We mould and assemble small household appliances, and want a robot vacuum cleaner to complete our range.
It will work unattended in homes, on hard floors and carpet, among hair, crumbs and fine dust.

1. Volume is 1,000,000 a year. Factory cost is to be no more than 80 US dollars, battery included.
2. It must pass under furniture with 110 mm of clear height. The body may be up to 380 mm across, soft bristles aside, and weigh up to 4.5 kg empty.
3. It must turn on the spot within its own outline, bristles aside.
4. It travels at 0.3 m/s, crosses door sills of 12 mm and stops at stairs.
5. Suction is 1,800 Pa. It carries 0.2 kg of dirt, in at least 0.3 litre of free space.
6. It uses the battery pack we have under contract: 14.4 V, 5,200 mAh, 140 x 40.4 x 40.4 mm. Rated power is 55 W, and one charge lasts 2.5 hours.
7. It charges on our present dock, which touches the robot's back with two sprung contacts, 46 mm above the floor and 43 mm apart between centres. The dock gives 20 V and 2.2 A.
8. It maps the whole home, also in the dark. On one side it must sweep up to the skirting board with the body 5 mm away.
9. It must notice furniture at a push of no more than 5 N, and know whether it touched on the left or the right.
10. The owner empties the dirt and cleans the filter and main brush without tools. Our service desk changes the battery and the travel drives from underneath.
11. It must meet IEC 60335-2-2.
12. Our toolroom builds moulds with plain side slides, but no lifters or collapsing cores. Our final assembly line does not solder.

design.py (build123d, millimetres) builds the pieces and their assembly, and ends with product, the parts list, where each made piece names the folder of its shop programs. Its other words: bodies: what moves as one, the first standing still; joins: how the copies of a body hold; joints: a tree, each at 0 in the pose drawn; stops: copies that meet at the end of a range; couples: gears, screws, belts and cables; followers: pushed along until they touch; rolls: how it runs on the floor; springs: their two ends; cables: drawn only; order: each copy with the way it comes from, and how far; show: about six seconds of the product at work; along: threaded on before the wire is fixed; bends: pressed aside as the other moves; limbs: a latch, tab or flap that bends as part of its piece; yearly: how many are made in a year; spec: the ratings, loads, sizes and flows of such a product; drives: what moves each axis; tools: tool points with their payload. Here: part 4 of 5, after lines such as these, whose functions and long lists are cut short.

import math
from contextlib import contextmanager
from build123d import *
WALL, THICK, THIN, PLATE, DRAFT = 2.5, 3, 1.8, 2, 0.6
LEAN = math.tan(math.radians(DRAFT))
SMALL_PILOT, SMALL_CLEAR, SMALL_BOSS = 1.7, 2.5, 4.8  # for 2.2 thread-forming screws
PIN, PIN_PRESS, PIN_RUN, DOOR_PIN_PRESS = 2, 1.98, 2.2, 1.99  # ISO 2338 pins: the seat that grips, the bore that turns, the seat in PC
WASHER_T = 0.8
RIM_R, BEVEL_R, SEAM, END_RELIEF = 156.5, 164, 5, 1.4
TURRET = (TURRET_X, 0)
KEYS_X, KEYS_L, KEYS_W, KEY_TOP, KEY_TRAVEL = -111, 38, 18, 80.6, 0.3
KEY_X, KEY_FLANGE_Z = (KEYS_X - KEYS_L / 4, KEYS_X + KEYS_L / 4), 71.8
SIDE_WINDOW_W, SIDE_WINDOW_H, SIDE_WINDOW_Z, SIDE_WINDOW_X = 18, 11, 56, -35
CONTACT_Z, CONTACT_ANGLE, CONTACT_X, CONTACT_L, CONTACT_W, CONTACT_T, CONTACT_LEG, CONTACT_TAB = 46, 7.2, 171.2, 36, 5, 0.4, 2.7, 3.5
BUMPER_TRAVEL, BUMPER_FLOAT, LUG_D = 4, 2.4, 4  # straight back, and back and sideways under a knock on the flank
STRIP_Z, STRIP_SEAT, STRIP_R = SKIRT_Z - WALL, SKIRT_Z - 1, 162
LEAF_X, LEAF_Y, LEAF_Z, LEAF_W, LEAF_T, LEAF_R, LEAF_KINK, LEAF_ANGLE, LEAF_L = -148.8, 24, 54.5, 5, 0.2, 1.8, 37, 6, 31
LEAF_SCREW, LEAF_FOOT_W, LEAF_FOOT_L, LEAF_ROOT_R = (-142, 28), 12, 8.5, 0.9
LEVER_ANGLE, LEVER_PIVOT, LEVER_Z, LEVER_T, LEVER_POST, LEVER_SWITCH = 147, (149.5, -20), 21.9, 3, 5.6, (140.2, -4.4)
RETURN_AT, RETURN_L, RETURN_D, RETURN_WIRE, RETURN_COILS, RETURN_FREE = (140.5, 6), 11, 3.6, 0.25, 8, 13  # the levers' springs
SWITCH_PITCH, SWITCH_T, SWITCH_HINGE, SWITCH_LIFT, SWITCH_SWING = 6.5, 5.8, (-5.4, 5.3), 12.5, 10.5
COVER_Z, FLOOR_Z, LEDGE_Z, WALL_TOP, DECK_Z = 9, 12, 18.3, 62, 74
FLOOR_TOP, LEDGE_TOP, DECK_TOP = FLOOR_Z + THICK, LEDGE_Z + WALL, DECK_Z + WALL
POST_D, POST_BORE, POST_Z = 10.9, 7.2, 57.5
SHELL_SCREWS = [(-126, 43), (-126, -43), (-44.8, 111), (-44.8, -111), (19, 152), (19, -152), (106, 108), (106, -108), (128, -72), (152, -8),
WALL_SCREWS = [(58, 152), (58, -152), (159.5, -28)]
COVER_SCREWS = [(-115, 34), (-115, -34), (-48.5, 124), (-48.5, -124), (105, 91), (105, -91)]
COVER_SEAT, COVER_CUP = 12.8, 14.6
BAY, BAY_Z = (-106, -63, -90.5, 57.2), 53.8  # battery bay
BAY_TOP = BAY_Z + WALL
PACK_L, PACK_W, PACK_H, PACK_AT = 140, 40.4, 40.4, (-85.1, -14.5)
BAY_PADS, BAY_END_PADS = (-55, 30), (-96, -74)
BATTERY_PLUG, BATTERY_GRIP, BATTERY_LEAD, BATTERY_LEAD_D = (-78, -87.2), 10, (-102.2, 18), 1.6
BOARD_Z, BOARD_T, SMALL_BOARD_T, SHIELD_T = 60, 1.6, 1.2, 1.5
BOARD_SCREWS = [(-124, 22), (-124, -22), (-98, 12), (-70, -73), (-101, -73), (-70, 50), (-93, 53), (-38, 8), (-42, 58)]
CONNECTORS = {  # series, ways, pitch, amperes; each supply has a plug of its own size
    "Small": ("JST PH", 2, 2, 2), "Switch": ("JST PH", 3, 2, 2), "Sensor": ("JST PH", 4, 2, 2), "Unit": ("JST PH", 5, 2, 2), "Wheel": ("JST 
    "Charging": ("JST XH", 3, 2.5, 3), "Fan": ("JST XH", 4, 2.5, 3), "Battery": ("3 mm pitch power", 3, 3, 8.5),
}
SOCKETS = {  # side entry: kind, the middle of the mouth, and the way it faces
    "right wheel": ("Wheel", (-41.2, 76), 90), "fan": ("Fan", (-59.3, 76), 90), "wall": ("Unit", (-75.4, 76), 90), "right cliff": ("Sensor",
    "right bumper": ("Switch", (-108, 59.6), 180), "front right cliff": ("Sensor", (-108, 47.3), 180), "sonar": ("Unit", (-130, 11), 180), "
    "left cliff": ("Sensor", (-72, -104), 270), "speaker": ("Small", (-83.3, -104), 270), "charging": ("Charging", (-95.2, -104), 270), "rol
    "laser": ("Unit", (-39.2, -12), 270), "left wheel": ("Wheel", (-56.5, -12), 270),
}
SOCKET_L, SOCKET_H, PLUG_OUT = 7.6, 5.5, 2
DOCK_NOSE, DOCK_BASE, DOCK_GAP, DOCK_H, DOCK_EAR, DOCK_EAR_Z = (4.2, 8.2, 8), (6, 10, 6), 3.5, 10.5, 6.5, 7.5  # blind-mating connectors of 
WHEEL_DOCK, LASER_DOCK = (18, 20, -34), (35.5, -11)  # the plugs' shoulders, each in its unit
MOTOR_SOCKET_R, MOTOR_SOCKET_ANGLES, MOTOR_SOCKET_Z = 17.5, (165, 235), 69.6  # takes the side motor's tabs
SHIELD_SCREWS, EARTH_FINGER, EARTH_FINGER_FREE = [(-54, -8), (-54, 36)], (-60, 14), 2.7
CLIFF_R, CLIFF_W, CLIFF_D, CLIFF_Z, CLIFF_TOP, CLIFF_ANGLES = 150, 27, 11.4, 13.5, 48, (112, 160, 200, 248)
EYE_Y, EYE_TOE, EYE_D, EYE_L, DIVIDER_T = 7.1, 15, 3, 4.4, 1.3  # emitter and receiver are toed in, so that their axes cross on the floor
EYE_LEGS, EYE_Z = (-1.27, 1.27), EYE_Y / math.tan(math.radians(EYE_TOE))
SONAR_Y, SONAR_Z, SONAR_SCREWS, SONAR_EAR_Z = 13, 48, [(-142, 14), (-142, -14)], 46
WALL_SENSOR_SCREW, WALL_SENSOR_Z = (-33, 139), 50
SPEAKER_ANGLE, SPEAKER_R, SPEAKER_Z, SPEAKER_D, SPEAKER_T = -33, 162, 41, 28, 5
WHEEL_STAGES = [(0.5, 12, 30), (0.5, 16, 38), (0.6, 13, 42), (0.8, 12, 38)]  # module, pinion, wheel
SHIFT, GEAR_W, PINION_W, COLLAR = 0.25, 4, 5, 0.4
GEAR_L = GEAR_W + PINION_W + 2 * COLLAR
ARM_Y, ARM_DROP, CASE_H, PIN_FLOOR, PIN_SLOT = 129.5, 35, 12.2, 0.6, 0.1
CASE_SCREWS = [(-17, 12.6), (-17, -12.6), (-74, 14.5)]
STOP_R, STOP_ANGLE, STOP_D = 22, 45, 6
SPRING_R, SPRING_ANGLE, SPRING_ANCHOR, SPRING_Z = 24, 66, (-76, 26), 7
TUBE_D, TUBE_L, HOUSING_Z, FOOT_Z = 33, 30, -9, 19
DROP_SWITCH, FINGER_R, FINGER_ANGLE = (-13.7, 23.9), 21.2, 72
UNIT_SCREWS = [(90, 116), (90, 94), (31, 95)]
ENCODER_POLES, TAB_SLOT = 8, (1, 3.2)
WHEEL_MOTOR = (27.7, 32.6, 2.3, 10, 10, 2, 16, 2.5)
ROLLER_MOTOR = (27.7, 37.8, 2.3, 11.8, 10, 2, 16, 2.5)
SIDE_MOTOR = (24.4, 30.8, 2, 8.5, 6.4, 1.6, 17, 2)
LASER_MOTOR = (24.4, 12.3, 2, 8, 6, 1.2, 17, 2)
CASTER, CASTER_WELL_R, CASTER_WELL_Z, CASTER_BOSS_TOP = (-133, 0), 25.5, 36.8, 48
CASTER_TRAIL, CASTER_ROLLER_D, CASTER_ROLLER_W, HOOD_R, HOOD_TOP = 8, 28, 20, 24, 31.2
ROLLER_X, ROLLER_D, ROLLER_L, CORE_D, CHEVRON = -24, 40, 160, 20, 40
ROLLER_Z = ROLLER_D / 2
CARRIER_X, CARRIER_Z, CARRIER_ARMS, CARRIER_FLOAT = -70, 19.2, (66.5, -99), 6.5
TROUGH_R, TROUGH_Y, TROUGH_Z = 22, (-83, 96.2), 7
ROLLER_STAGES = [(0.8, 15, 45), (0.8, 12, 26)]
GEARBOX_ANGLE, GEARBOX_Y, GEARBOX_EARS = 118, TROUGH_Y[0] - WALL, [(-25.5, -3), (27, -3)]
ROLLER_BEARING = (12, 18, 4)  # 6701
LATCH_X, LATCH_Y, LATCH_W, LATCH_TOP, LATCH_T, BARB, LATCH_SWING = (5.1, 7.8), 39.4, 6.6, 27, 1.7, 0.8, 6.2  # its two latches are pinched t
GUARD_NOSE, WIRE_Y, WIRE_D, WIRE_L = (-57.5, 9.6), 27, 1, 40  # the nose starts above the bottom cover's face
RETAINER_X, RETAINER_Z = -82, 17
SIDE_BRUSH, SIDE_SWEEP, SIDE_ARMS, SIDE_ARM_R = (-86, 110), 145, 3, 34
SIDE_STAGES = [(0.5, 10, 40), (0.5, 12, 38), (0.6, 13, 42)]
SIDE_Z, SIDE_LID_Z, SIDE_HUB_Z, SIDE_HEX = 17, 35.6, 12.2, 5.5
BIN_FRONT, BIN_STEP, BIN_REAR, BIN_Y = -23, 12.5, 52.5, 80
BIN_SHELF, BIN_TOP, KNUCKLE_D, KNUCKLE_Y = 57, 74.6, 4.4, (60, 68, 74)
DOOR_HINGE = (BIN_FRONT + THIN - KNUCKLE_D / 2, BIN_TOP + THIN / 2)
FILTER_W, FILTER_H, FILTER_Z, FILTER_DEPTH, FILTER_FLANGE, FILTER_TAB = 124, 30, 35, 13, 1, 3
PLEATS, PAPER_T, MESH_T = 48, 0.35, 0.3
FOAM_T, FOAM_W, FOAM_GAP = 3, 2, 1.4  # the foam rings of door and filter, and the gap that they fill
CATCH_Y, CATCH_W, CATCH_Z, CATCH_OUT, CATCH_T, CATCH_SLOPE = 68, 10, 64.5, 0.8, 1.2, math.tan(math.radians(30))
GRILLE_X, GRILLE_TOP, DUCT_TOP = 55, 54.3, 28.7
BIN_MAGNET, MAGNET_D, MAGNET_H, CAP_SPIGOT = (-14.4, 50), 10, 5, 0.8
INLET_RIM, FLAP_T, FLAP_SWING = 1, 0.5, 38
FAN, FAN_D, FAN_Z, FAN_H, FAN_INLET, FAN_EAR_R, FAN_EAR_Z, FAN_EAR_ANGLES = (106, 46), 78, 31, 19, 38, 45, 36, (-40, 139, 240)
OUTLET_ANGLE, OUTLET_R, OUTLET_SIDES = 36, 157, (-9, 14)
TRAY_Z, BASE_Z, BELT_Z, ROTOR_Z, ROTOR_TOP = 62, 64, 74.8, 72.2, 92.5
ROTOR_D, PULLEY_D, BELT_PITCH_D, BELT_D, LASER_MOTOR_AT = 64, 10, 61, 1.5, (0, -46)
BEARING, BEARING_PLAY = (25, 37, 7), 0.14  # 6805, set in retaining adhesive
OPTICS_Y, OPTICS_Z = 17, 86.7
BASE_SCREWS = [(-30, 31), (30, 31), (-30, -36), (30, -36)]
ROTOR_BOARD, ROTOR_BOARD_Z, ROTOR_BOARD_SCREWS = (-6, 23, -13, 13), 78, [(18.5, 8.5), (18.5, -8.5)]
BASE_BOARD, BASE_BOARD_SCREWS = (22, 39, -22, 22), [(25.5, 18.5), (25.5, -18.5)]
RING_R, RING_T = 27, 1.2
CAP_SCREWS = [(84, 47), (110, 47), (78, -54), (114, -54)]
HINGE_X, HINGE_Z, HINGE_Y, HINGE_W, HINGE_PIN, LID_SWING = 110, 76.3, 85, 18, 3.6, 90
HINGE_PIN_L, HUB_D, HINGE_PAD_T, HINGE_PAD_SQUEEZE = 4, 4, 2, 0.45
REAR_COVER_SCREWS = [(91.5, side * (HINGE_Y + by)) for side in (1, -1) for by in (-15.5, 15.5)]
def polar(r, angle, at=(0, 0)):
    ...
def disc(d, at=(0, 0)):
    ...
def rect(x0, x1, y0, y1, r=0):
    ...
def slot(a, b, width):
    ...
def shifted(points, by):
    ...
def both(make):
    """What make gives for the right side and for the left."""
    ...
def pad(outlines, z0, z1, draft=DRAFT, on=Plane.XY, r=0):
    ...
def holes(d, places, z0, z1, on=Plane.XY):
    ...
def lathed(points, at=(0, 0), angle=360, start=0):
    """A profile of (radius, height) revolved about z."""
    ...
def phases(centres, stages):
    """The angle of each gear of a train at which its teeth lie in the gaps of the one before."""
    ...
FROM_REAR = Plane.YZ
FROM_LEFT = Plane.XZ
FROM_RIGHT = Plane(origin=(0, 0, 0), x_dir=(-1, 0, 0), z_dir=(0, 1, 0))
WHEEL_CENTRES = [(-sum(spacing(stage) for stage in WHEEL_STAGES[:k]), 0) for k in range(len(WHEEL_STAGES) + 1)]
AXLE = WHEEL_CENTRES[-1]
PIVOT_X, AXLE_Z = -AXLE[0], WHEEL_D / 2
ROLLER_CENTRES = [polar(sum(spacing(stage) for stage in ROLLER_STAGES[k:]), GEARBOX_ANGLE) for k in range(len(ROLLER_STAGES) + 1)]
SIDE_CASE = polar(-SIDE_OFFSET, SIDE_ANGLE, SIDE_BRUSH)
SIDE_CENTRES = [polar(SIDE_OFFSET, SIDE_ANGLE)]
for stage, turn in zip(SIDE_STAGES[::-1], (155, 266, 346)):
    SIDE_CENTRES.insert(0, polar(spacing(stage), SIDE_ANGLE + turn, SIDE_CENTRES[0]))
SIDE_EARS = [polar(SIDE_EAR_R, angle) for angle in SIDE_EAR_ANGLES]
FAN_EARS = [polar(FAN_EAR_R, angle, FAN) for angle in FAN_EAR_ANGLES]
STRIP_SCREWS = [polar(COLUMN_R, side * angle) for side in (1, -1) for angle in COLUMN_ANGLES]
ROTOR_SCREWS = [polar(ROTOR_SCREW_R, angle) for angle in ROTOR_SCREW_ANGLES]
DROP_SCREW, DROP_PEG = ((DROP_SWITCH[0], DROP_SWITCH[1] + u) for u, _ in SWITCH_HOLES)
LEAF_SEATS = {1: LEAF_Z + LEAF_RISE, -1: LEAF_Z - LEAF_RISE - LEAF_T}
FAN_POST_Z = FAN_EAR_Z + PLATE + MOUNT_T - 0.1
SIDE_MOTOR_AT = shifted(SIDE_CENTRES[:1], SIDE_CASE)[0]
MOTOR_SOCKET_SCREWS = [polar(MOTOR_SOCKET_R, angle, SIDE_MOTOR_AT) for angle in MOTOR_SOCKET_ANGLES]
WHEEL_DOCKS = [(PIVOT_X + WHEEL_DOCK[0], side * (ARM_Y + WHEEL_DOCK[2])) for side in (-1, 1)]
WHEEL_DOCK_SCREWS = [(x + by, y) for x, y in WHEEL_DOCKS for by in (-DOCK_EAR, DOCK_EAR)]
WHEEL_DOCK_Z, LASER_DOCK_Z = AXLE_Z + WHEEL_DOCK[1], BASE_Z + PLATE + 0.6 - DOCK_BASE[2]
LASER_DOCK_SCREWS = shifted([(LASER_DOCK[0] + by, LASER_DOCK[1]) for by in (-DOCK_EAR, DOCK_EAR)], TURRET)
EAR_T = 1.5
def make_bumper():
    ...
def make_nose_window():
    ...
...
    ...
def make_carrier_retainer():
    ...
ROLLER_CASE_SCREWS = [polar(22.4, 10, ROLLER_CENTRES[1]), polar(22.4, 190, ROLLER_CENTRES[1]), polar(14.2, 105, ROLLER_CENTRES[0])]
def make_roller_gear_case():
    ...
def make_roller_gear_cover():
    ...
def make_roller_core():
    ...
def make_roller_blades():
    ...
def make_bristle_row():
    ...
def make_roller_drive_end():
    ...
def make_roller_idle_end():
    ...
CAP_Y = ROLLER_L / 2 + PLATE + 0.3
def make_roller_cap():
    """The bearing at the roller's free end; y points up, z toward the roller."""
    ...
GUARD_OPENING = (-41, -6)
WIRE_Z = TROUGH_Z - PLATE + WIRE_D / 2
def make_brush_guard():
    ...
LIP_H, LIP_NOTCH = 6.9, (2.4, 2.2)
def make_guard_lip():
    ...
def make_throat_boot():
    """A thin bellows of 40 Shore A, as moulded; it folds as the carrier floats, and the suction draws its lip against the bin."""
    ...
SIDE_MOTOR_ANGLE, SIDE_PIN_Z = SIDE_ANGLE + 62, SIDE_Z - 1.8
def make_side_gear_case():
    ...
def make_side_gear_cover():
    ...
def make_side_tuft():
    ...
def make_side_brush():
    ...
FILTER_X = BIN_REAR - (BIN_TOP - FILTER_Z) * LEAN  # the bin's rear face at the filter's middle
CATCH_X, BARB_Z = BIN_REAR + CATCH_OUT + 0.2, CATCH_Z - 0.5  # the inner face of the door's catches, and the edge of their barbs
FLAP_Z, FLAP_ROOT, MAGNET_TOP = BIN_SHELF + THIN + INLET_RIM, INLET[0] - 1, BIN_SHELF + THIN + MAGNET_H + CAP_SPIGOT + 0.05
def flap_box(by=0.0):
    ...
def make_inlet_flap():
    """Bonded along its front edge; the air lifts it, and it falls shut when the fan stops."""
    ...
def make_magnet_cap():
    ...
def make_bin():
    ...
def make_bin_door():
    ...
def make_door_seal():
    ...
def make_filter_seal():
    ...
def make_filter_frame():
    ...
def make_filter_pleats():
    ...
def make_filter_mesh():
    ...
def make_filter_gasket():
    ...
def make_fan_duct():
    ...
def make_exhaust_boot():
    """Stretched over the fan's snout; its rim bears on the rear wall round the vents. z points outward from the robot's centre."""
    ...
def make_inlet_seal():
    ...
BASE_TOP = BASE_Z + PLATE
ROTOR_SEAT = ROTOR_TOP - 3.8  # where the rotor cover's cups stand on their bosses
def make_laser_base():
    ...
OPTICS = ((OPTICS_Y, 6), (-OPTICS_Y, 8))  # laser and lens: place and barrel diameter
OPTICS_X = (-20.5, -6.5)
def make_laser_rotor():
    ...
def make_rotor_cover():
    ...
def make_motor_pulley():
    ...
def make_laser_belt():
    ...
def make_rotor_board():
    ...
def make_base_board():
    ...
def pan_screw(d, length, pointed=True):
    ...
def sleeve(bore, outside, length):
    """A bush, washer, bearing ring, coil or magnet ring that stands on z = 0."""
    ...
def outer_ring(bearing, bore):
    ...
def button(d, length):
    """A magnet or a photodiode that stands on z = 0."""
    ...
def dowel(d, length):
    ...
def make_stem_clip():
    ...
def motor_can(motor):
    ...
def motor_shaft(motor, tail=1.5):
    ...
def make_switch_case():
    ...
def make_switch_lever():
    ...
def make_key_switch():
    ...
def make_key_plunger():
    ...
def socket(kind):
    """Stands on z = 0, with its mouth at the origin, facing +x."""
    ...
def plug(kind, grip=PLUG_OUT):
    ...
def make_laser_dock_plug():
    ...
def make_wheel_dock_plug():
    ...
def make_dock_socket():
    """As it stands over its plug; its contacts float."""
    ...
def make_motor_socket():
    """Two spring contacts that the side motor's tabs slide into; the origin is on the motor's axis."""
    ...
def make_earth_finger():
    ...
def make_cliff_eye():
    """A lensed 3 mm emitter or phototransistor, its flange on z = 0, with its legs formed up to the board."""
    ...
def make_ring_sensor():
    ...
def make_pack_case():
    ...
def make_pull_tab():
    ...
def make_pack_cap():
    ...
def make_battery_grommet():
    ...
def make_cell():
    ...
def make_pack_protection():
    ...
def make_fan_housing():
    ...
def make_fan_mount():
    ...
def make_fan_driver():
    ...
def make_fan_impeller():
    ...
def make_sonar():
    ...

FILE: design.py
def make_wall_sensor():
    with BuildPart() as sensor:
        pad(rect(SIDE_WINDOW_X - 7, SIDE_WINDOW_X + 7, 144, 158, 1), WALL_SENSOR_Z, WALL_SENSOR_Z + 11, 0)
        pad(slot(WALL_SENSOR_SCREW, (WALL_SENSOR_SCREW[0], 146), 6), WALL_SENSOR_Z, WALL_SENSOR_Z + PLATE, 0)
        holes(5, both(lambda s: (s * 3.2 - SIDE_WINDOW_X, SIDE_WINDOW_Z)), 155, 158, FROM_RIGHT)
        holes(SMALL_CLEAR, [WALL_SENSOR_SCREW], WALL_SENSOR_Z, WALL_SENSOR_Z + PLATE)
    return sensor.part


def make_speaker():
    r = SPEAKER_D / 2
    with BuildPart() as speaker:
        add(lathed([(0, -SPEAKER_T), (6.75, -SPEAKER_T), (6.75, -2.6), (11, -2.6), (r, -1), (r, 0), (r - 2, 0), (5, -1.6), (0, -0.8)]))
    return speaker.part


def optic(d):
    with BuildPart() as barrel:
        pad(disc(d), 0, OPTICS_X[1] - OPTICS_X[0], 0)
        holes(d - 2, [(0, 0)], 0, 1)
    return barrel.part


# ---------------------------------------------------------------- assembly

SIDES = {"Left": -1, "Right": 1}

UNIT = {side: Location(Plane(origin=(PIVOT_X, side * ARM_Y, AXLE_Z), x_dir=(1, 0, 0), z_dir=(0, side, 0))) for side in SIDES.values()}
GEARBOX = Location(Plane(origin=(ROLLER_X, GEARBOX_Y, ROLLER_Z), x_dir=(1, 0, 0), z_dir=(0, -1, 0)))
ROLLER = Location(Plane(origin=(ROLLER_X, 0, ROLLER_Z), x_dir=(1, 0, 0), z_dir=(0, -1, 0)))
SIDE_BOX, LASER = Pos(*SIDE_CASE), Pos(*TURRET)
FILTER = Location(Plane(origin=(FILTER_X, 0, FILTER_Z), x_dir=(0, 1, 0), z_dir=(1, 0, -LEAN)))
WHEEL_PHASES, ROLLER_PHASES, SIDE_PHASES = phases(WHEEL_CENTRES, WHEEL_STAGES), phases(ROLLER_CENTRES, ROLLER_STAGES), phases(SIDE_CENTRES, SIDE_STAGES)
GEAR_Z, BOARD_TOP = PLATE + 0.2, BOARD_Z + BOARD_T
PACK = Pos(*PACK_AT, FLOOR_Z + PACK_H / 2)
BATTERY_SOCKET = Location(Plane(origin=(BATTERY_PLUG[0], BATTERY_PLUG[1] - SOCKET_H / 2, BOARD_Z - SOCKET_L), x_dir=(0, 0, -1), z_dir=(0, 1, 0)))
ENCODER_Z, MAGNET_Z, BASE_BOARD_Z = -WHEEL_MOTOR[1] - 2 - SMALL_BOARD_T, -WHEEL_MOTOR[1] - 7.8, BASE_TOP + 0.6
OUTLET = Location(Plane(origin=(0, 0, FAN_Z + FAN_H / 2), x_dir=(*polar(1, OUTLET_ANGLE + 90), 0), z_dir=(*polar(1, OUTLET_ANGLE), 0)))


def put(at, z, angle=0, over=False):
    """A place on a vertical axis; over turns the piece upside down."""
    return Pos(*at, z) * Rot(0, 0, angle) * Rot(180 * over, 0, 0)


def in_units(places, z, angle=0, over=False):
    """Places in the left wheel unit, then the same in the right."""
    return [UNIT[side] * put((x, -side * y), z, -side * angle, over) for side in SIDES.values() for x, y in places]


def bumper_switch(side):
    return put(lever_spot(side, LEVER_SWITCH), LEDGE_TOP + SWITCH_T * (side < 0), side * (LEVER_ANGLE - 90), side < 0)


def drop_switch(side):
    return UNIT[side] * put((DROP_SWITCH[0], -side * DROP_SWITCH[1]), HOUSING_Z + WALL + SWITCH_T * (side > 0), side * 90, side > 0)


def in_robot(side, point, z):
    return tuple((UNIT[side] * Pos(point[0], -side * point[1], z)).position)


def spring_place(side):
    anchor, post = Vector(in_robot(side, SPRING_ANCHOR, SPRING_Z)), Vector(in_robot(side, SPRING_POST, SPRING_Z))
    return Location(Plane(origin=anchor + (post - anchor).normalized() * 0.1, z_dir=post - anchor))


def return_place(side):
    return put(lever_spot(side, RETURN_AT), LEVER_Z + LEVER_T / 2, side * LEVER_ANGLE) * Rot(0, 90, 0)


def contact_place(side):
    return Rot(0, 0, side * CONTACT_ANGLE) * Location(FROM_REAR) * Pos(0, CONTACT_Z, CONTACT_X)


def sockets(kind):
    return [BATTERY_SOCKET] if kind == "Battery" else [put(at, BOARD_TOP, facing) for its, at, facing in SOCKETS.values() if its == kind]


def copies(piece, places):
    return [place * piece for place in places]


def screws(piece, places, z, over=False, frame=Location()):
    return copies(piece, [frame * put(at, z, 0, over) for at in places])


if __name__ == "__main__":
    screw, short_screw, long_screw = (pan_screw(2.9, length) for length in (9.5, 6.5, 13))
    small_screw, mid_screw = (pan_screw(2.2, length) for length in (6.5, 9.5))
    m25_screw, m2_screw, switch_screw = pan_screw(2.5, 5, False), pan_screw(2, 4, False), pan_screw(1.9, 9.5)
    washer, gear_pin, second_gear = sleeve(3.2, 9, WASHER_T), dowel(PIN, 14), make_second_gear()
    switch_case, switch_lever = make_switch_case(), make_switch_lever()
    cliffs = [put(polar(CLIFF_R, angle), 0, angle) for angle in CLIFF_ANGLES]
    keys = [put((KEY_X[0], 0), 0, 180), put((KEY_X[1], 0), 0)]
    pivots = [lever_spot(side, LEVER_PIVOT) for side in SIDES.values()]
    stop, cliff_eye = [polar(STOP_R, STOP_ANGLE)], make_cliff_eye()
    docks = [*(put(at, WHEEL_DOCK_Z, 180 * (at[1] > 0)) for at in WHEEL_DOCKS), LASER * put(LASER_DOCK, LASER_DOCK_Z, 0, True)]
    end_pads = [Location(Plane(origin=(x, BAY[3] - 21 * LEAN, FLOOR_Z + 21), x_dir=(1, 0, 0), z_dir=(0, -1, -LEAN))) for x in BAY_END_PADS]
    assembly = Compound(children=[
        Location() * make_chassis(),  # Chassis-1
        Location() * make_top_shell(),  # Top shell-1
        Location() * make_rear_wall(),  # Rear wall-1
        Location() * make_rear_cover(),  # Rear cover-1
        Location() * make_turret_cap(),  # Turret cap-1
        Location() * make_bottom_cover(),  # Bottom cover-1
        Location() * make_lid(),  # Lid-1
        *copies(make_lid_hinge(), [Pos(HINGE_X, side * HINGE_Y, HINGE_Z) * Rot(90, 0, 0) for side in SIDES.values()]),  # Lid hinge
        *copies(make_hinge_pad(), [Location(FROM_REAR) * Pos(side * HINGE_Y, HINGE_Z, HINGE_PAD_X - HINGE_PAD_T) for side in SIDES.values()]),  # Hinge pad
        *copies(make_key(), keys),  # Key
        *screws(screw, SHELL_SCREWS, POST_Z, True),  # Shell screw
        *screws(screw, WALL_SCREWS, POST_Z, True),  # Wall screw
        *screws(screw, COVER_SCREWS, COVER_SEAT, True),  # Cover screw
        *screws(mid_screw, REAR_COVER_SCREWS, DECK_TOP),  # Rear cover screw
        *screws(small_screw, CAP_SCREWS, DECK_TOP - 0.6),  # Cap screw
        Location() * make_contact_holder(),  # Contact holder-1
        *copies(make_charging_contact(), map(contact_place, SIDES.values())),  # Charging contact
        Location() * make_bumper(),  # Bumper-1
        Location() * make_nose_window(),  # Nose window-1
        Location() * make_side_window(),  # Side window-1
        Location() * make_bumper_strip(),  # Bumper strip-1
        *screws(small_screw, STRIP_SCREWS, STRIP_SEAT, True),  # Strip screw
        *copies(make_bumper_spring(), [put((0, 0), LEAF_Z, 0, side < 0) for side in SIDES.values()]),  # Bumper spring
        *[put((LEAF_SCREW[0], side * LEAF_SCREW[1]), LEAF_SEATS[side] + LEAF_T) * small_screw for side in SIDES.values()],  # Leaf screw
        *copies(make_bumper_lever(), [put(at, LEVER_Z + LEVER_T / 2, side * LEVER_ANGLE, side < 0) for side, at in zip(SIDES.values(), pivots)]),  # Bumper lever
        *copies(make_lever_spring(), map(return_place, SIDES.values())),  # Lever spring
        *screws(washer, pivots, LEVER_Z + LEVER_T + 0.2),  # Lever washer
        *screws(short_screw, pivots, LEVER_Z + LEVER_T + 0.2 + WASHER_T),  # Lever screw
        *copies(switch_case, map(bumper_switch, SIDES.values())),  # Bumper switch
        *copies(switch_lever, map(bumper_switch, SIDES.values())),  # Bumper switch blade
        *screws(switch_screw, bumper_switch_spots(1), LEDGE_TOP + SWITCH_T),  # Bumper switch screw
        *copies(make_cliff_cover(), cliffs),  # Cliff cover
        *copies(make_cliff_body(), cliffs),  # Cliff body
        *copies(make_cliff_board(), [place * put((0, 0), CLIFF_TOP + SMALL_BOARD_T, 0, True) for place in cliffs]),  # Cliff board
        *copies(cliff_eye, [place * put((0, EYE_Y), EYE_Z) for place in cliffs]),  # Cliff emitter
        *copies(cliff_eye, [place * put((0, -EYE_Y), EYE_Z, 180) for place in cliffs]),  # Cliff receiver
        Location() * make_sonar(),  # Ultrasonic sensor-1
        *screws(small_screw, SONAR_SCREWS, SONAR_EAR_Z + PLATE),  # Sonar screw
        Location() * make_wall_sensor(),  # Wall sensor-1
        put(WALL_SENSOR_SCREW, WALL_SENSOR_Z + PLATE) * small_screw,  # Wall sensor screw-1
        put(polar(SPEAKER_R, SPEAKER_ANGLE), SPEAKER_Z, SPEAKER_ANGLE) * Rot(0, 90, 0) * make_speaker(),  # Speaker-1
        Pos(0, 0, BAY_TOP) * make_shield(),  # Shield-1
        *screws(small_screw, SHIELD_SCREWS, BAY_TOP + SHIELD_T),  # Shield screw
        Pos(0, 0, BOARD_Z) * make_main_board(),  # Main board-1
        put(EARTH_FINGER, BOARD_Z) * make_earth_finger(),  # Earth finger-1
        *screws(small_screw, BOARD_SCREWS, BOARD_TOP),  # Board screw
        *screws(make_key_switch(), [(x, 0) for x in KEY_X], BOARD_TOP),  # Key switch
        *screws(make_key_plunger(), [(x, 0) for x in KEY_X], BOARD_TOP),  # Key plunger
        *copies(socket("Small"), sockets("Small")),  # Small socket
        *copies(plug("Small"), sockets("Small")),  # Small plug
        *copies(socket("Switch"), sockets("Switch")),  # Switch socket
        *copies(plug("Switch"), sockets("Switch")),  # Switch plug
        *copies(socket("Sensor"), sockets("Sensor")),  # Sensor socket
        *copies(plug("Sensor"), sockets("Sensor")),  # Sensor plug
        *copies(socket("Unit"), sockets("Unit")),  # Unit socket
        *copies(plug("Unit"), sockets("Unit")),  # Unit plug
        *copies(socket("Wheel"), sockets("Wheel")),  # Wheel socket
        *copies(plug("Wheel"), sockets("Wheel")),  # Wheel plug
        *copies(socket("Charging"), sockets("Charging")),  # Charging socket
        *copies(plug("Charging"), sockets("Charging")),  # Charging plug
        *copies(socket("Fan"), sockets("Fan")),  # Fan socket
        *copies(plug("Fan"), sockets("Fan")),  # Fan plug
        BATTERY_SOCKET * socket("Battery"),  # Battery socket-1
        BATTERY_SOCKET * plug("Battery", BATTERY_GRIP),  # Battery plug-1
        *copies(make_dock_socket(), docks),  # Dock socket
        *screws(small_screw, WHEEL_DOCK_SCREWS, WHEEL_DOCK_Z + DOCK_EAR_Z + EAR_T) + screws(small_screw, LASER_DOCK_SCREWS, LASER_DOCK_Z - DOCK_EAR_Z),  # Dock screw
        *copies(make_wheel_dock_plug(), docks[:2]),  # Wheel dock plug
        *copies(small_screw, in_units([DOCK_SCREW], DOCK_FACE - EAR_T, over=True)),  # Dock plug screw
        docks[2] * make_laser_dock_plug(),  # Laser dock plug-1
        put(SIDE_MOTOR_AT, MOTOR_SOCKET_Z) * make_motor_socket(),  # Motor socket-1
        *screws(small_screw, MOTOR_SOCKET_SCREWS, MOTOR_SOCKET_Z + EAR_T),  # Motor socket screw
        PACK * make_pack_case(),  # Battery case-1
        PACK * make_pack_cap(),  # Battery cap-1
        *copies(make_cell(), [PACK * Pos(9.25 * i, y, 9.25 * k) * Rot(-90, 0, 0) for y in (3.2, -62) for i in (1, -1) for k in (1, -1)]),  # Cell
        PACK * Pos(0, 4.85 - PACK_L / 2) * make_pack_protection(),  # Battery protection-1
        *copies(make_pull_tab(), [PACK * Rot(0, 0, angle) for angle in (0, 180)]),  # Pull tab
        Pos(BATTERY_LEAD[0], BATTERY_PLUG[1], BATTERY_LEAD[1]) * make_battery_grommet(),  # Battery grommet-1
        *copies(make_bay_pad(), [Location(Plane(origin=(BAY[1] - 21 * LEAN, y, FLOOR_Z + 21), x_dir=(0, -1, 0), z_dir=(-1, 0, -LEAN))) for y in BAY_PADS] + end_pads + [put((PACK_AT[0], y), BAY_Z, 90, True) for y in BAY_PADS]),  # Bay pad
        Pos(*CASTER) * make_caster_hood(),  # Caster hood-1
        Pos(*CASTER) * make_caster_stem(),  # Caster stem-1
        put(CASTER, CASTER_WELL_Z - WASHER_T) * sleeve(4.3, 9, WASHER_T),  # Caster washer-1
        put(CASTER, STEM_Z[1] + 0.02) * make_stem_clip(),  # Stem clip-1
        Pos(CASTER[0] + CASTER_TRAIL, 0, CASTER_ROLLER_D / 2) * Rot(90, 0, 0) * make_caster_roller(),  # Caster roller-1
        Pos(CASTER[0] + CASTER_TRAIL, 14, CASTER_ROLLER_D / 2) * Rot(90, 0, 0) * dowel(3, 28),  # Caster pin-1
        UNIT[-1] * make_left_housing(),  # Left housing-1
        UNIT[1] * make_right_housing(),  # Right housing-1
        UNIT[-1] * make_left_arm(),  # Left arm-1
        UNIT[1] * make_right_arm(),  # Right arm-1
        UNIT[-1] * make_left_gear_cover(),  # Left gear cover-1
        UNIT[1] * make_right_gear_cover(),  # Right gear cover-1
        *copies(motor_can(WHEEL_MOTOR), in_units([(0, 0)], 0)),  # Wheel motor
        *copies(motor_shaft(WHEEL_MOTOR, 8), in_units([(0, 0)], 0)),  # Wheel motor shaft
        *copies(m25_screw, in_units(motor_screws(WHEEL_MOTOR), PLATE)),  # Wheel motor screw
        *copies(make_encoder_board(), [UNIT[side] * put((0, 0), ENCODER_Z + SMALL_BOARD_T, 180 * (side < 0), True) for side in SIDES.values()]),  # Encoder board
        *copies(sleeve(WHEEL_MOTOR[2] - 0.05, 5, 3.4), in_units([(0, 0)], MAGNET_Z)),  # Encoder hub
        *copies(sleeve(5.04, 13, 2), in_units([(0, 0)], MAGNET_Z)),  # Encoder magnet
        *copies(make_wheel_pinion(), in_units([(0, 0)], GEAR_Z + COLLAR)),  # Wheel pinion
        *copies(gear_pin, in_units(WHEEL_CENTRES[1:-1], PIN_FLOOR)),  # Gear pin
        *copies(make_first_gear(), in_units(WHEEL_CENTRES[1:2], GEAR_Z, WHEEL_PHASES[1])),  # First gear
        *copies(second_gear, in_units(WHEEL_CENTRES[2:3], GEAR_Z + GEAR_L, WHEEL_PHASES[2], True)),  # Second gear
        SIDE_BOX * put(SIDE_CENTRES[2], SIDE_Z + GEAR_Z + GEAR_L, SIDE_PHASES[2], True) * second_gear,  # Second gear-3
        *copies(make_third_gear(), in_units(WHEEL_CENTRES[3:4], GEAR_Z, WHEEL_PHASES[3])),  # Third gear
        *copies(make_axle_gear(), in_units([AXLE], GEAR_Z + PINION_W, WHEEL_PHASES[4])),  # Axle gear
        *copies(make_axle(), in_units([AXLE], 0)),  # Axle
        *copies(sleeve(5, 9, 5), in_units([AXLE], -3)),  # Inner bush
        *copies(sleeve(3, 6, 3), in_units([AXLE], CASE_H)),  # Outer bush
        *copies(small_screw, in_units(CASE_SCREWS, CASE_H + PLATE)),  # Case screw
        *copies(make_wheel(), in_units([AXLE], WHEEL_MID)),  # Wheel
        *copies(make_tyre(), in_units([AXLE], WHEEL_MID)),  # Tyre
        *copies(washer, in_units(stop, PLATE + 0.2)),  # Stop washer
        *copies(screw, in_units(stop, PLATE + 0.2 + WASHER_T)),  # Stop screw
        *copies(make_arm_spring(), map(spring_place, SIDES.values())),  # Arm spring
        *copies(switch_case, map(drop_switch, SIDES.values())),  # Drop switch
        *copies(switch_lever, map(drop_switch, SIDES.values())),  # Drop switch blade
        *copies(switch_screw, in_units([DROP_SCREW], HOUSING_Z + WALL + SWITCH_T)),  # Drop switch screw
        *[put((x, side * y), FOOT_Z - THICK + foot_draft(y), 0, True) * screw for side in SIDES.values() for x, y in UNIT_SCREWS],  # Unit screw
        Location() * make_brush_carrier(),  # Brush carrier-1
        *screws(make_carrier_retainer(), [(0, y) for y in CARRIER_ARMS], 0),  # Carrier retainer
        *screws(screw, [(RETAINER_X, y) for y in CARRIER_ARMS], RETAINER_Z - PLATE, True),  # Retainer screw
        GEARBOX * make_roller_gear_case(),  # Roller gear case-1
        GEARBOX * make_roller_gear_cover(),  # Roller gear cover-1
        *screws(small_screw, ROLLER_CASE_SCREWS, CASE_H + PLATE, frame=GEARBOX),  # Roller case screw
        *screws(mid_screw, GEARBOX_EARS, PLATE, frame=GEARBOX),  # Gearbox screw
        GEARBOX * put(ROLLER_CENTRES[0], 0, GEARBOX_ANGLE) * motor_can(ROLLER_MOTOR),  # Roller motor-1
        GEARBOX * put(ROLLER_CENTRES[0], 0) * motor_shaft(ROLLER_MOTOR),  # Roller motor shaft-1
        *screws(m25_screw, motor_screws(ROLLER_MOTOR, ROLLER_CENTRES[0], GEARBOX_ANGLE + 90), PLATE, frame=GEARBOX),  # Roller motor screw
        GEARBOX * put(ROLLER_CENTRES[0], GEAR_Z + PINION_W) * make_roller_pinion(),  # Roller pinion-1
        GEARBOX * put(ROLLER_CENTRES[1], 0) * gear_pin,  # Roller gear pin-1
        GEARBOX * put(ROLLER_CENTRES[1], GEAR_Z + GEAR_L, ROLLER_PHASES[1], True) * make_roller_gear(),  # Roller gear-1
        GEARBOX * put((0, 0), GEAR_Z + COLLAR, ROLLER_PHASES[2]) * make_roller_socket(),  # Roller socket-1
        GEARBOX * put((0, 0), PLATE - ROLLER_BEARING[2]) * outer_ring(ROLLER_BEARING, 15.2),  # Roller outer ring-1
        GEARBOX * put((0, 0), PLATE - ROLLER_BEARING[2]) * sleeve(ROLLER_BEARING[0], 15, ROLLER_BEARING[2]),  # Roller inner ring-1
        ROLLER * Rot(0, 0, ROLLER_PHASES[2]) * make_roller_core(),  # Roller core-1
        ROLLER * make_roller_blades(),  # Roller blades-1
        *copies(make_bristle_row(), [ROLLER * Rot(0, 0, angle) for angle in (0, 180)]),  # Bristle row
        ROLLER * put((0, 0), ROLLER_L / 2, ROLLER_PHASES[2]) * make_roller_drive_end(),  # Roller drive end-1
        ROLLER * put((0, 0), -ROLLER_L / 2, ROLLER_PHASES[2], True) * make_roller_idle_end(),  # Roller idle end-1
        ROLLER * put((0, 0), -CAP_Y) * make_roller_cap(),  # Roller cap-1
        Location() * make_brush_guard(),  # Brush guard-1
        Location(FROM_REAR) * Pos(0, TROUGH_Z - LIP_H, -7.03) * make_guard_lip(),  # Guard lip-1
        *copies(dowel(WIRE_D, WIRE_L), [Pos(sum(GUARD_OPENING) / 2 - WIRE_L / 2, side * WIRE_Y, WIRE_Z) * Rot(0, 90, 0) for side in SIDES.values()]),  # Guard wire
        Location() * make_throat_boot(),  # Throat boot-1
        SIDE_BOX * make_side_gear_case(),  # Side gear case-1
        SIDE_BOX * make_side_gear_cover(),  # Side gear cover-1
        SIDE_BOX * put(SIDE_CENTRES[0], SIDE_LID_Z + PLATE, SIDE_MOTOR_ANGLE + 90, True) * motor_can(SIDE_MOTOR),  # Side motor-1
        SIDE_BOX * put(SIDE_CENTRES[0], SIDE_LID_Z + PLATE, 0, True) * motor_shaft(SIDE_MOTOR),  # Side motor shaft-1
        *screws(m2_screw, motor_screws(SIDE_MOTOR, SIDE_CENTRES[0], SIDE_MOTOR_ANGLE), SIDE_LID_Z, True, SIDE_BOX),  # Side motor screw
        SIDE_BOX * put(SIDE_CENTRES[0], SIDE_Z + GEAR_Z + 2 * PINION_W + 0.2) * make_side_pinion(),  # Side pinion-1
        *screws(dowel(PIN, 22), SIDE_CENTRES[1:3], SIDE_PIN_Z, frame=SIDE_BOX),  # Side gear pin
        SIDE_BOX * put(SIDE_CENTRES[1], SIDE_Z + GEAR_Z + PINION_W + GEAR_L, SIDE_PHASES[1], True) * make_side_gear(),  # Side gear-1
        put(SIDE_BRUSH, SIDE_GEAR_Z, SIDE_PHASES[3]) * make_side_spindle(),  # Side spindle-1
        *screws(long_screw, SIDE_EARS, SIDE_LID_Z - PLATE, True, SIDE_BOX),  # Side unit screw
        put(SIDE_BRUSH, 0, SIDE_PHASES[3]) * make_side_brush(),  # Side brush-1
        *copies(make_side_tuft(), [put(SIDE_BRUSH, 0, SIDE_PHASES[3] + 360 / SIDE_ARMS * k) for k in range(SIDE_ARMS)]),  # Side tuft
        put(SIDE_BRUSH, SIDE_HUB_Z - 5 - THIN, 0, True) * mid_screw,  # Side brush screw-1
        Location() * make_bin(),  # Bin-1
        Location() * make_bin_door(),  # Bin door-1
        Pos(0, 0, BIN_TOP - 0.9 - FOAM_T) * make_door_seal(),  # Door seal-1
        *copies(dowel(PIN, 12), [Location(FROM_LEFT) * put(DOOR_HINGE, side * KNUCKLE_Y[2], 0, side > 0) for side in SIDES.values()]),  # Door pin
        put(BIN_MAGNET, BIN_SHELF + THIN) * button(MAGNET_D, MAGNET_H),  # Bin magnet-1
        put(BIN_MAGNET, MAGNET_TOP) * make_magnet_cap(),  # Magnet cap-1
        Pos(0, 0, FLAP_Z) * make_inlet_flap(),  # Inlet flap-1
        FILTER * make_filter_frame(),  # Filter frame-1
        FILTER * make_filter_pleats(),  # Filter pleats-1
        FILTER * Pos(0, 0, -FILTER_DEPTH - MESH_T) * make_filter_mesh(),  # Filter mesh-1
        FILTER * Pos(0, 0, -FOAM_T) * make_filter_seal(),  # Filter seal-1
        FILTER * Pos(0, 0, GRILLE_X + (FILTER_Z - FLOOR_TOP) * LEAN - FILTER_X - FOAM_T) * make_filter_gasket(),  # Filter gasket-1
        Location() * make_fan_duct(),  # Fan duct-1
        put(FAN, DUCT_TOP) * make_inlet_seal(),  # Inlet seal-1
        put(FAN, FAN_Z) * make_fan_housing(),  # Fan housing-1
        put(FAN, FAN_Z + FAN_H + 4.5) * make_fan_driver(),  # Fan driver-1
        put(FAN, FAN_Z) * make_fan_impeller(),  # Fan impeller-1
        *screws(make_fan_mount(), FAN_EARS, FAN_EAR_Z),  # Fan mount
        *screws(sleeve(2.7, 8, WASHER_T), FAN_EARS, FAN_POST_Z),  # Fan washer
        *screws(small_screw, FAN_EARS, FAN_POST_Z + WASHER_T),  # Fan screw
        OUTLET * make_exhaust_boot(),  # Exhaust boot-1
        LASER * make_laser_base(),  # Laser base-1
        *screws(small_screw, BASE_SCREWS, BASE_TOP, frame=LASER),  # Base screw
        put(TURRET, BASE_Z) * outer_ring(BEARING, 29.3),  # Bearing outer ring-1
        put(TURRET, BASE_Z) * sleeve(BEARING[0], 28.84, BEARING[2]),  # Bearing inner ring-1
        put(TURRET, BASE_Z + 1) * sleeve(12.04, 15.6, 5),  # Fixed coil-1
        put(TURRET, BASE_Z + 1) * sleeve(17.2, 20.76, 5),  # Turning coil-1
        put(TURRET, BASE_Z - 1) * button(5.04, 7.5),  # Data receiver-1
        LASER * make_laser_rotor(),  # Laser rotor-1
        LASER * make_rotor_cover(),  # Rotor cover-1
        *screws(small_screw, ROTOR_SCREWS, ROTOR_SEAT + 1.5, frame=LASER),  # Rotor screw
        put(TURRET, ROTOR_BOARD_Z) * make_rotor_board(),  # Rotor board-1
        *screws(small_screw, ROTOR_BOARD_SCREWS, ROTOR_BOARD_Z + SMALL_BOARD_T, frame=LASER),  # Rotor board screw
        put(TURRET, BASE_BOARD_Z) * make_base_board(),  # Base board-1
        LASER * put((RING_R, 0), BASE_BOARD_Z + SMALL_BOARD_T) * make_ring_sensor(),  # Ring sensor-1
        *screws(small_screw, BASE_BOARD_SCREWS, BASE_BOARD_Z + SMALL_BOARD_T, frame=LASER),  # Base board screw
        LASER * Pos(OPTICS_X[0], OPTICS[0][0], OPTICS_Z) * Rot(0, 90, 0) * optic(OPTICS[0][1]),  # Laser module-1
        LASER * Pos(OPTICS_X[0], OPTICS[1][0], OPTICS_Z) * Rot(0, 90, 0) * optic(OPTICS[1][1]),  # Line camera-1
        LASER * put(LASER_MOTOR_AT, BASE_Z, 90) * motor_can(LASER_MOTOR),  # Laser motor-1
        LASER * put(LASER_MOTOR_AT, BASE_Z) * motor_shaft(LASER_MOTOR),  # Laser motor shaft-1
        *screws(m2_screw, motor_screws(LASER_MOTOR, LASER_MOTOR_AT, 0), BASE_TOP, frame=LASER),  # Laser motor screw
        LASER * put(LASER_MOTOR_AT, 0) * make_motor_pulley(),  # Motor pulley-1
        put(TURRET, BELT_Z) * make_laser_belt(),  # Laser belt-1
    ])


# ---------------------------------------------------------------- product

WHITE, PALE, BLACK, ORANGE = "#f1f1ee plastic", "#dcdad2 plastic", "#1c1c1e plastic", "#e8401c plastic"
POM, SCREW, SMALL_SCREW = "acetal (POM)", "TAPPING 2.9x9.5", "TAPPING 2.2x6.5"
X, Y, Z = [1, 0, 0], [0, 1, 0], [0, 0, 1]
UP, DOWN = Z, [0, 0, -1]


def made(material, finish, *names, **more):
    return {name: {"folder": name.lower().replace(" ", "_"), "material": material, "finish": finish, **more} for name in names}


def standard(kind, *names):
    return {name: {"bought": kind} for name in names}


def unit(kind, parts, **more):
    """The parts of a bought unit: name, and material, finish and grams."""
    return {name: {"bought": kind, "material": material, "finish": finish, "grams": grams, **more} for name, (material, finish, grams) in parts.items()}


def motor_unit(name, kind, motor, grams):
    tapped = [{"male": False, "d": motor[7], "pitch": {2: 0.4, 2.5: 0.45}[motor[7]], "from": [x, y, 0], "to": [x, y, -4]} for x, y in motor_screws(motor)]
    return unit(kind, {name: ("steel", "zinc steel", grams)}, threads=tapped) | unit(kind, {f"{name} shaft": ("steel", "steel", round(0.006 * motor[2] ** 2 * (motor[1] + motor[3]), 1))})

def some(name, *numbers):
    return [f"{name}-{k}" for k in numbers]


def every(name, count):
    return some(name, *range(1, count + 1))


def ones(*names):
    return [f"{name}-1" for name in names]


def hinge(name, on, at, axis, **more):
    return {"name": name, "type": "hinge", "on": on, "moves": name, "at": list(at), "axis": axis, **more}


def step(what, way, travel=40, **more):
    return {"put": what if isinstance(what, list) else [what], "from": way, "travel": travel, **more}


def group(name, first, *steps):
    return {"group": name, "steps": [{"put": first if isinstance(first, list) else [first]}, *steps]}


def train(names, gears, stages):
    """Couples from the driven axis, the last of names, back to the motor."""
    return [{"follows": a, "drive": b, "ratio": -large / small, "between": [ga, gb]} for a, b, ga, gb, (_, small, large) in list(zip(names, names[1:], gears, gears[1:], stages))[::-1]]


pieces = {
    **made("ABS", WHITE, "Top shell", "Rear wall", "Contact holder", "Rear cover", "Bottom cover", "Lid", "Bumper", "Bumper strip"),
    **made("PC-ABS", WHITE, "Turret cap", "Lid hinge"),
    **made("ABS", PALE, "Chassis", "Fan duct", "Brush carrier", "Carrier retainer"),
    **made("PA6-GF30", PALE, "Left housing", "Right housing", "Left arm", "Right arm", "Left gear cover", "Right gear cover", "Roller gear case", "Roller gear cover", "Side gear case", "Side gear cover"),
    **made("ABS", "#b9babc plastic", "Brush guard"),
    **made("ABS", BLACK, "Wheel", "Filter frame"),
    **made("ABS", ORANGE, "Roller core"),
    **made("PC", "#cfd0cf plastic", "Key"),
    **made("PC", "#6f6f6d plastic", "Nose window", "Side window"),
    **made("PC", "clear", "Bin", "Bin door", "Magnet cap", "Cliff cover"),
    **made("PC", BLACK, "Cliff body"),
    **made("PBT-GF30", BLACK, "Laser base", "Laser rotor"),
    **made("PC", ORANGE, "Rotor cover"),
    **made(POM, WHITE, "First gear", "Third gear", "Roller gear", "Side gear", "Side spindle", "Roller drive end", "Roller idle end", "Caster hood", "Bumper lever"),
    **made("PA6", WHITE, "Second gear", "Axle gear", "Roller socket", "Roller cap"),
    **made("PA6", BLACK, "Caster roller"),
    **made("TPE", "black rubber", "Tyre"),
    **made("TPE", ORANGE, "Roller blades"),
    **made("TPU", WHITE, "Side brush"),
    **made("rubber EPDM", "black rubber", "Throat boot", "Exhaust boot", "Inlet flap", "Guard lip", "Hinge pad"),
    **made("foam", "black foam", "Bay pad", "Filter gasket", "Inlet seal", "Door seal", "Filter seal"),
    **made("brass C360", "brass", "Wheel pinion", "Roller pinion", "Side pinion", "Motor pulley"),
    **made("cold-heading steel C10C", "nickel", "Axle", "Caster stem"),
    **made("spring steel", "steel", "Arm spring", "Lever spring"),
    **made("stainless spring steel 301", "stainless steel", "Bumper spring", flexible=True),
    **made("phosphor bronze", "nickel", "Charging contact", set=True),
    **made("galvanised steel DX51D", "zinc steel", "Shield"),
    **made("FR4", "black", "Main board"),
    **made("FR4", "green", "Encoder board", "Cliff board", "Rotor board", "Base board"),
    **standard(SCREW, "Shell screw", "Wall screw", "Cover screw", "Stop screw", "Unit screw", "Retainer screw"),
    **standard("TAPPING 2.9x6.5", "Lever screw"),
    **standard("TAPPING 2.9x13", "Side unit screw"),
    **standard(SMALL_SCREW, "Cap screw", "Strip screw", "Leaf screw", "Sonar screw", "Wall sensor screw", "Shield screw", "Board screw", "Case screw", "Roller case screw", "Fan screw", "Base screw", "Rotor screw", "Rotor board screw", "Base board screw", "Dock screw", "Dock plug screw", "Motor socket screw"),
    **standard("TAPPING 2.2x9.5", "Rear cover screw", "Gearbox screw", "Side brush screw"),
    **standard("TAPPING 1.9x9.5", "Bumper switch screw", "Drop switch screw"),
    **standard("ISO7045 M2.5x5", "Wheel motor screw", "Roller motor screw"),  # these and the next have a threadlocking patch
    **standard("ISO7045 M2x4", "Side motor screw", "Laser motor screw"),
    **standard("ISO2338 2x14", "Gear pin", "Roller gear pin"),
    **standard("ISO2338 2x22", "Side gear pin"),
    **unit("knurled pin 2 x 12", {"Door pin": ("stainless steel", "stainless steel", 0.3)}),
    **unit("knurled pin 3 x 28", {"Caster pin": ("steel", "zinc steel", 1.5)}),
    **standard("ISO7089 M4", "Caster washer"),
    **standard("DIN6799 3.2", "Stem clip"),
    **standard("BEARING 6805", "Bearing inner ring", "Bearing outer ring"),
    **unit("large washer ISO7093 M3, 9 x 0.8", {"Lever washer": ("steel", "zinc steel", 0.35), "Stop washer": ("steel", "zinc steel", 0.35)}),
    **unit("sintered bronze bush 5 x 9 x 5", {"Inner bush": ("sintered bronze", "bronze", 1.5)}),
    **unit("sintered bronze bush 3 x 6 x 3", {"Outer bush": ("sintered bronze", "bronze", 0.45)}),
    **unit("sealed ball bearing 6701-2RS, 12 x 18 x 4", {"Roller outer ring": ("steel", "steel", 1.7), "Roller inner ring": ("steel", "steel", 1.4)}),
    **unit("large washer ISO7093 M2.5, 8 x 0.8", {"Fan washer": ("steel", "zinc steel", 0.28)}),
    **unit("stainless steel wire pin 1 x 40", {"Guard wire": ("stainless steel", "stainless steel", 0.25)}),
    **motor_unit("Wheel motor", "brushed DC motor 365, 12 V 6 W, 6500 rpm, knurled shaft, with rear shaft", WHEEL_MOTOR, 64),
    **motor_unit("Roller motor", "brushed DC motor 385, 12 V 10 W, 9500 rpm, knurled shaft, with PTC cut-out in its end cap", ROLLER_MOTOR, 80),
    **motor_unit("Side motor", "brushed DC motor 370, 12 V 3 W, 14000 rpm, knurled shaft", SIDE_MOTOR, 46),
    **motor_unit("Laser motor", "brushed DC motor 300, 6 V 0.3 W, 5000 rpm, knurled shaft", LASER_MOTOR, 20),
    **unit("brushless blower motor 14.4 V 30 W, 15000 rpm, 1800 Pa, with impeller, driver and rubber mounts", {"Fan housing": ("PBT-GF30", WHITE, 132), "Fan driver": ("FR4", "#27567a", 3), "Fan impeller": ("PBT-GF30", BLACK, 25), "Fan mount": ("rubber EPDM", "black rubber", 0.25)}),
    **unit("lithium-ion battery pack 14.4 V 5200 mAh, eight 18650 cells, with protection and thermistor", {"Battery case": ("PC V0", ORANGE, 46), "Battery cap": ("PC V0", ORANGE, 4), "Cell": ("steel", "#4b8fc9", 47), "Battery protection": ("FR4", "green", 12), "Pull tab": ("PET", "clear", 0.1)}),
    **unit("rubber strain relief grommet for a flat 1.6 mm lead", {"Battery grommet": ("rubber EPDM", "black rubber", 0.1)}),
    **unit("subminiature microswitch with lever, 13 x 6, 3 A", {name + part: data for name in ("Bumper switch", "Drop switch") for part, data in (("", ("PBT", BLACK, 0.5)), (" blade", ("stainless steel 301", "stainless steel", 0.1)))}),
    **unit("tactile switch 6 x 6 x 7, 1.6 N", {"Key switch": ("PBT", BLACK, 0.2), "Key plunger": ("PBT", BLACK, 0.05)}),
    **unit("ultrasonic distance sensor 5 V, 40 kHz pair, with infrared dock receiver", {"Ultrasonic sensor": ("ABS", PALE, 16)}),
    **unit("infrared distance sensor 5 V", {"Wall sensor": ("PC", BLACK, 4)}),
    **unit("mylar voice speaker 28 mm, 8 ohm, 0.5 W", {"Speaker": ("steel", "zinc steel", 5.5)}),
    **unit("laser diode module 785 nm 3 V, 6 x 14", {"Laser module": ("brass", "brass", 2.5)}),
    **unit("line camera module with lens 3.3 V, 8 x 14", {"Line camera": ("aluminium", BLACK, 2)}),
    **unit("air-core power coil 16 mm, 47 uH, 0.5 ohm", {"Fixed coil": ("copper", "copper", 2.5)}),
    **unit("air-core power coil 21 mm, 33 uH, 0.4 ohm", {"Turning coil": ("copper", "copper", 3.5)}),
    **unit("infrared PIN photodiode 5 mm with lens and daylight filter, 20 degrees", {"Data receiver": ("epoxy", BLACK, 0.25)}),
    **unit("neodymium disc magnet 10 x 5", {"Bin magnet": ("steel", "nickel", 2.9)}),
    **{f"{name} {half}": {"bought": f"{kind} {half}, keyed, {ways} ways, {amps} A", "material": "PA6", "finish": "#ece6d4 plastic", "grams": round(grams * (ways + 1), 1)} for name, (kind, ways, _, amps) in CONNECTORS.items() for half, grams in (("socket", 0.12), ("plug", 0.08))},
    **unit(f"encoder magnet ring 13 x 2 on a moulded hub, {ENCODER_POLES} poles", {"Encoder magnet": ("ferrite", "dark grey", 1.1), "Encoder hub": ("PA6", WHITE, 0.08)}),
    **unit("blind-mating socket with floating contacts, 8 ways, 2 A", {"Dock socket": ("PA6", BLACK, 1.2)}),
    **unit("blind-mating plug with lug, 8 ways, 2 A", {"Wheel dock plug": ("PA6", BLACK, 0.9)}),
    **unit("blind-mating plug for a board, 8 ways, 2 A", {"Laser dock plug": ("PA6", BLACK, 0.8)}),
    **unit("spring contact socket for the tabs of a 370 motor, 2 ways, 2 A", {"Motor socket": ("PA6", BLACK, 1.6)}),
    **unit(f"surface-mount spring finger, free height {EARTH_FINGER_FREE}, for gaps of 1.9 to 2.5", {"Earth finger": ("phosphor bronze", "gold", 0.03)}, flexible=True),
    **unit("infrared LED 3 mm with lens, 940 nm, 50 mW/sr at 100 mA, 20 degrees", {"Cliff emitter": ("epoxy", "clear", 0.15)}),
    **unit("infrared phototransistor 3 mm with lens and daylight filter, 25 degrees", {"Cliff receiver": ("epoxy", BLACK, 0.15)}),
    **unit("slotted photo interrupter, 2 mm gap, surface-mount", {"Ring sensor": ("PC", BLACK, 0.1)}),
    **unit("round drive belt 1.5 mm, endless, 210 long", {"Laser belt": ("polyurethane", ORANGE, 0.5)}, flexible=True),
    **unit("nylon bristle strip 160 x 9.5", {"Bristle row": ("nylon bristles", BLACK, 2.5)}, flexible=True),
    **unit("nylon bristle bundle 47 long", {"Side tuft": ("nylon bristles", WHITE, 0.15)}, flexible=True),
    **unit("pleated filter paper, class E11", {"Filter pleats": ("paper", "white", 9)}),
    **unit("woven nylon screen, 0.3 mm mesh", {"Filter mesh": ("nylon mesh", WHITE, 0.5)}),
}

bodies = {
    "chassis": ["Chassis-1"],
    "lid": ["Lid-1", *every("Lid hinge", 2)],
    "bumper": [*ones("Bumper", "Nose window", "Side window", "Bumper strip"), *every("Strip screw", len(STRIP_SCREWS))],
    "power key": ones("Key", "Key plunger"),
    "home key": ["Key-2", "Key plunger-2"],
    "caster swivel": ones("Caster hood", "Caster stem", "Caster washer", "Stem clip", "Caster pin"),
    "caster roller": ["Caster roller-1"],
    "brush carrier": [*ones("Brush carrier", "Roller gear case", "Roller gear cover", "Roller motor", "Roller gear pin", "Roller outer ring", "Roller cap", "Brush guard", "Guard lip", "Throat boot"), *every("Guard wire", 2), *every("Roller case screw", 3), *every("Gearbox screw", 2), *every("Roller motor screw", 2)],
    "roller brush": [*ones("Roller socket", "Roller inner ring", "Roller core", "Roller blades", "Roller drive end", "Roller idle end"), *every("Bristle row", 2)],
    "roller gear": ["Roller gear-1"],
    "roller motor": ones("Roller motor shaft", "Roller pinion"),
    "side brush": [*ones("Side spindle", "Side brush", "Side brush screw"), *every("Side tuft", SIDE_ARMS)],
    "side second gear": ["Second gear-3"],
    "side first gear": ["Side gear-1"],
    "side motor": ones("Side motor shaft", "Side pinion"),
    "bin": [*ones("Bin", "Bin magnet", "Magnet cap", "Inlet flap", "Filter frame", "Filter pleats", "Filter mesh", "Filter seal"), *every("Door pin", 2)],
    "bin door": ones("Bin door", "Door seal"),
    "fan": ["Fan impeller-1"],
    "laser rotor": [*ones("Laser rotor", "Rotor cover", "Bearing inner ring", "Turning coil", "Rotor board", "Laser module", "Line camera"), *every("Rotor screw", 3), *every("Rotor board screw", 2)],
    "laser motor": ones("Laser motor shaft", "Motor pulley"),
}
CATCH_SWING = 6.5
catches = [
    {"name": f"{hand.lower()} door catch", "of": "Bin door-1", "box": [[BIN_REAR - 0.5, side * CATCH_Y - CATCH_W, CATCH_Z - 4], [BIN_REAR + 4, side * CATCH_Y + CATCH_W, BIN_TOP - 0.1]], "at": [CATCH_X + CATCH_T / 2, side * CATCH_Y, BIN_TOP], "axis": [0, -1, 0], "range": [0, CATCH_SWING]}
    for hand, side in SIDES.items()
]
latches = [
    {"name": f"{hand.lower()} guard latch", "of": "Brush guard-1", "box": [[LATCH_X[0] - 0.5, min(span), 0], [LATCH_X[1] + 0.5, max(span), LATCH_TOP + 1]], "at": [sum(LATCH_X) / 2, span[0], LATCH_TOP - LATCH_T / 2], "axis": [-side, 0, 0], "range": [0, LATCH_SWING]}
    for hand, side in SIDES.items() for span in [(side * (LATCH_Y + 2.6), side * (LATCH_Y + LATCH_W + 2))]
]
flap = {"name": "inlet flap", "of": "Inlet flap-1", "box": [[FLAP_ROOT, flap_box(1)[2], -1], [flap_box(1)[1], flap_box(1)[3], 1]], "at": [FLAP_ROOT, 0, FLAP_Z + FLAP_T / 2], "axis": [0, -1, 0], "range": [0, FLAP_SWING]}
side_axes = ["side motor", "side first gear", "side second gear", "side brush"]
roller_axes = ["roller motor", "roller gear", "roller brush"]
joints = [
    hinge("lid", "chassis", (HINGE_X, 0, HINGE_Z), Y, range=[0, LID_SWING], holds_by=["Hinge pad-1", "Lid hinge-1"]),
    {"name": "bumper", "type": "slide", "on": "chassis", "moves": "bumper", "at": [-RIM_R, 0, LEDGE_Z], "axis": X, "range": [0, BUMPER_TRAVEL]},
    *[{"name": name, "type": "slide", "on": "chassis", "moves": name, "at": [x, 0, DECK_Z], "axis": DOWN, "range": [0, KEY_TRAVEL], "holds_by": [f"Key plunger-{k}", f"Key switch-{k}"]} for k, name, x in zip((1, 2), ("power key", "home key"), KEY_X)],
    hinge("caster swivel", "chassis", (*CASTER, CASTER_WELL_Z), Z, holds_by="load"),
    hinge("caster roller", "caster swivel", (CASTER[0] + CASTER_TRAIL, 0, CASTER_ROLLER_D / 2), Y),
    hinge("brush carrier", "chassis", (CARRIER_X, 0, CARRIER_Z), [0, -1, 0], range=[0, CARRIER_FLOAT], holds_by="load"),
    *[hinge(name, "brush carrier", (GEARBOX * Pos(*at, PLATE)).position, Y) for name, at in zip(roller_axes, ROLLER_CENTRES)],
    *[hinge(name, "chassis", (*at, SIDE_GEAR_Z), Z) for name, at in zip(side_axes, shifted(SIDE_CENTRES, SIDE_CASE))],
    {"name": "bin", "type": "slide", "on": "chassis", "moves": "bin", "at": [BIN_STEP, 0, BIN_SHELF], "axis": Z, "range": [0, 70], "comes_out": True, "holds_by": "hand", "after": {"lid": LID_SWING}},
    # The door is opened with the bin in the hand, not over the robot
    hinge("bin door", "bin", (DOOR_HINGE[0], 0, DOOR_HINGE[1]), [0, -1, 0], range=[0, 238], after={"lid": LID_SWING, "bin": 70} | {limb["name"]: CATCH_SWING for limb in catches}, holds_by=["Bin door-1", "Bin-1"]),
    hinge("fan", "chassis", (*FAN, FAN_Z + FAN_H), Z),
    hinge("laser rotor", "chassis", (*TURRET, BASE_Z), Z),
    hinge("laser motor", "chassis", (*shifted([LASER_MOTOR_AT], TURRET)[0], BASE_Z), Z),
]
stops = [
    {"joint": "lid", "at": 0, "between": ["Lid-1", "Top shell-1"]},
    {"joint": "lid", "at": LID_SWING, "between": ["Lid hinge-1", "Rear cover-1"]},
    *[{"joint": "bumper", "at": end, "between": ["Bumper strip-1", "Chassis-1"]} for end in (0, BUMPER_TRAVEL)],
    {"joint": "brush carrier", "at": 0, "between": ["Brush carrier-1", "Bottom cover-1"]},
    {"joint": "brush carrier", "at": CARRIER_FLOAT, "between": ["Brush carrier-1", "Chassis-1"]},
]
couples = [
    *train(roller_axes, ones("Roller pinion", "Roller gear", "Roller socket"), ROLLER_STAGES),
    *train(side_axes, ["Side pinion-1", "Side gear-1", "Second gear-3", "Side spindle-1"], SIDE_STAGES),
    {"follows": "laser motor", "drive": "laser rotor", "between": ["Motor pulley-1", "Laser rotor-1"], "belt": "Laser belt-1"},
]
drives = [
    {"joint": "roller brush", "by": ones("Roller motor", "Roller motor shaft"), "rated": 0.04, "peak": 0.1, "speed": 1300 * 6},
    {"joint": "side brush", "by": ones("Side motor", "Side motor shaft"), "rated": 0.04, "peak": 0.06, "speed": 330 * 6},
    {"joint": "laser rotor", "by": ones("Laser motor", "Laser motor shaft"), "rated": 0.003, "peak": 0.01, "speed": 300 * 6},
    {"joint": "fan", "by": ones("Fan housing", "Fan impeller"), "rated": 0.013, "peak": 0.02, "speed": 15000 * 6},
]
ON_TOP = [kind for kind in CONNECTORS if kind != "Battery"]
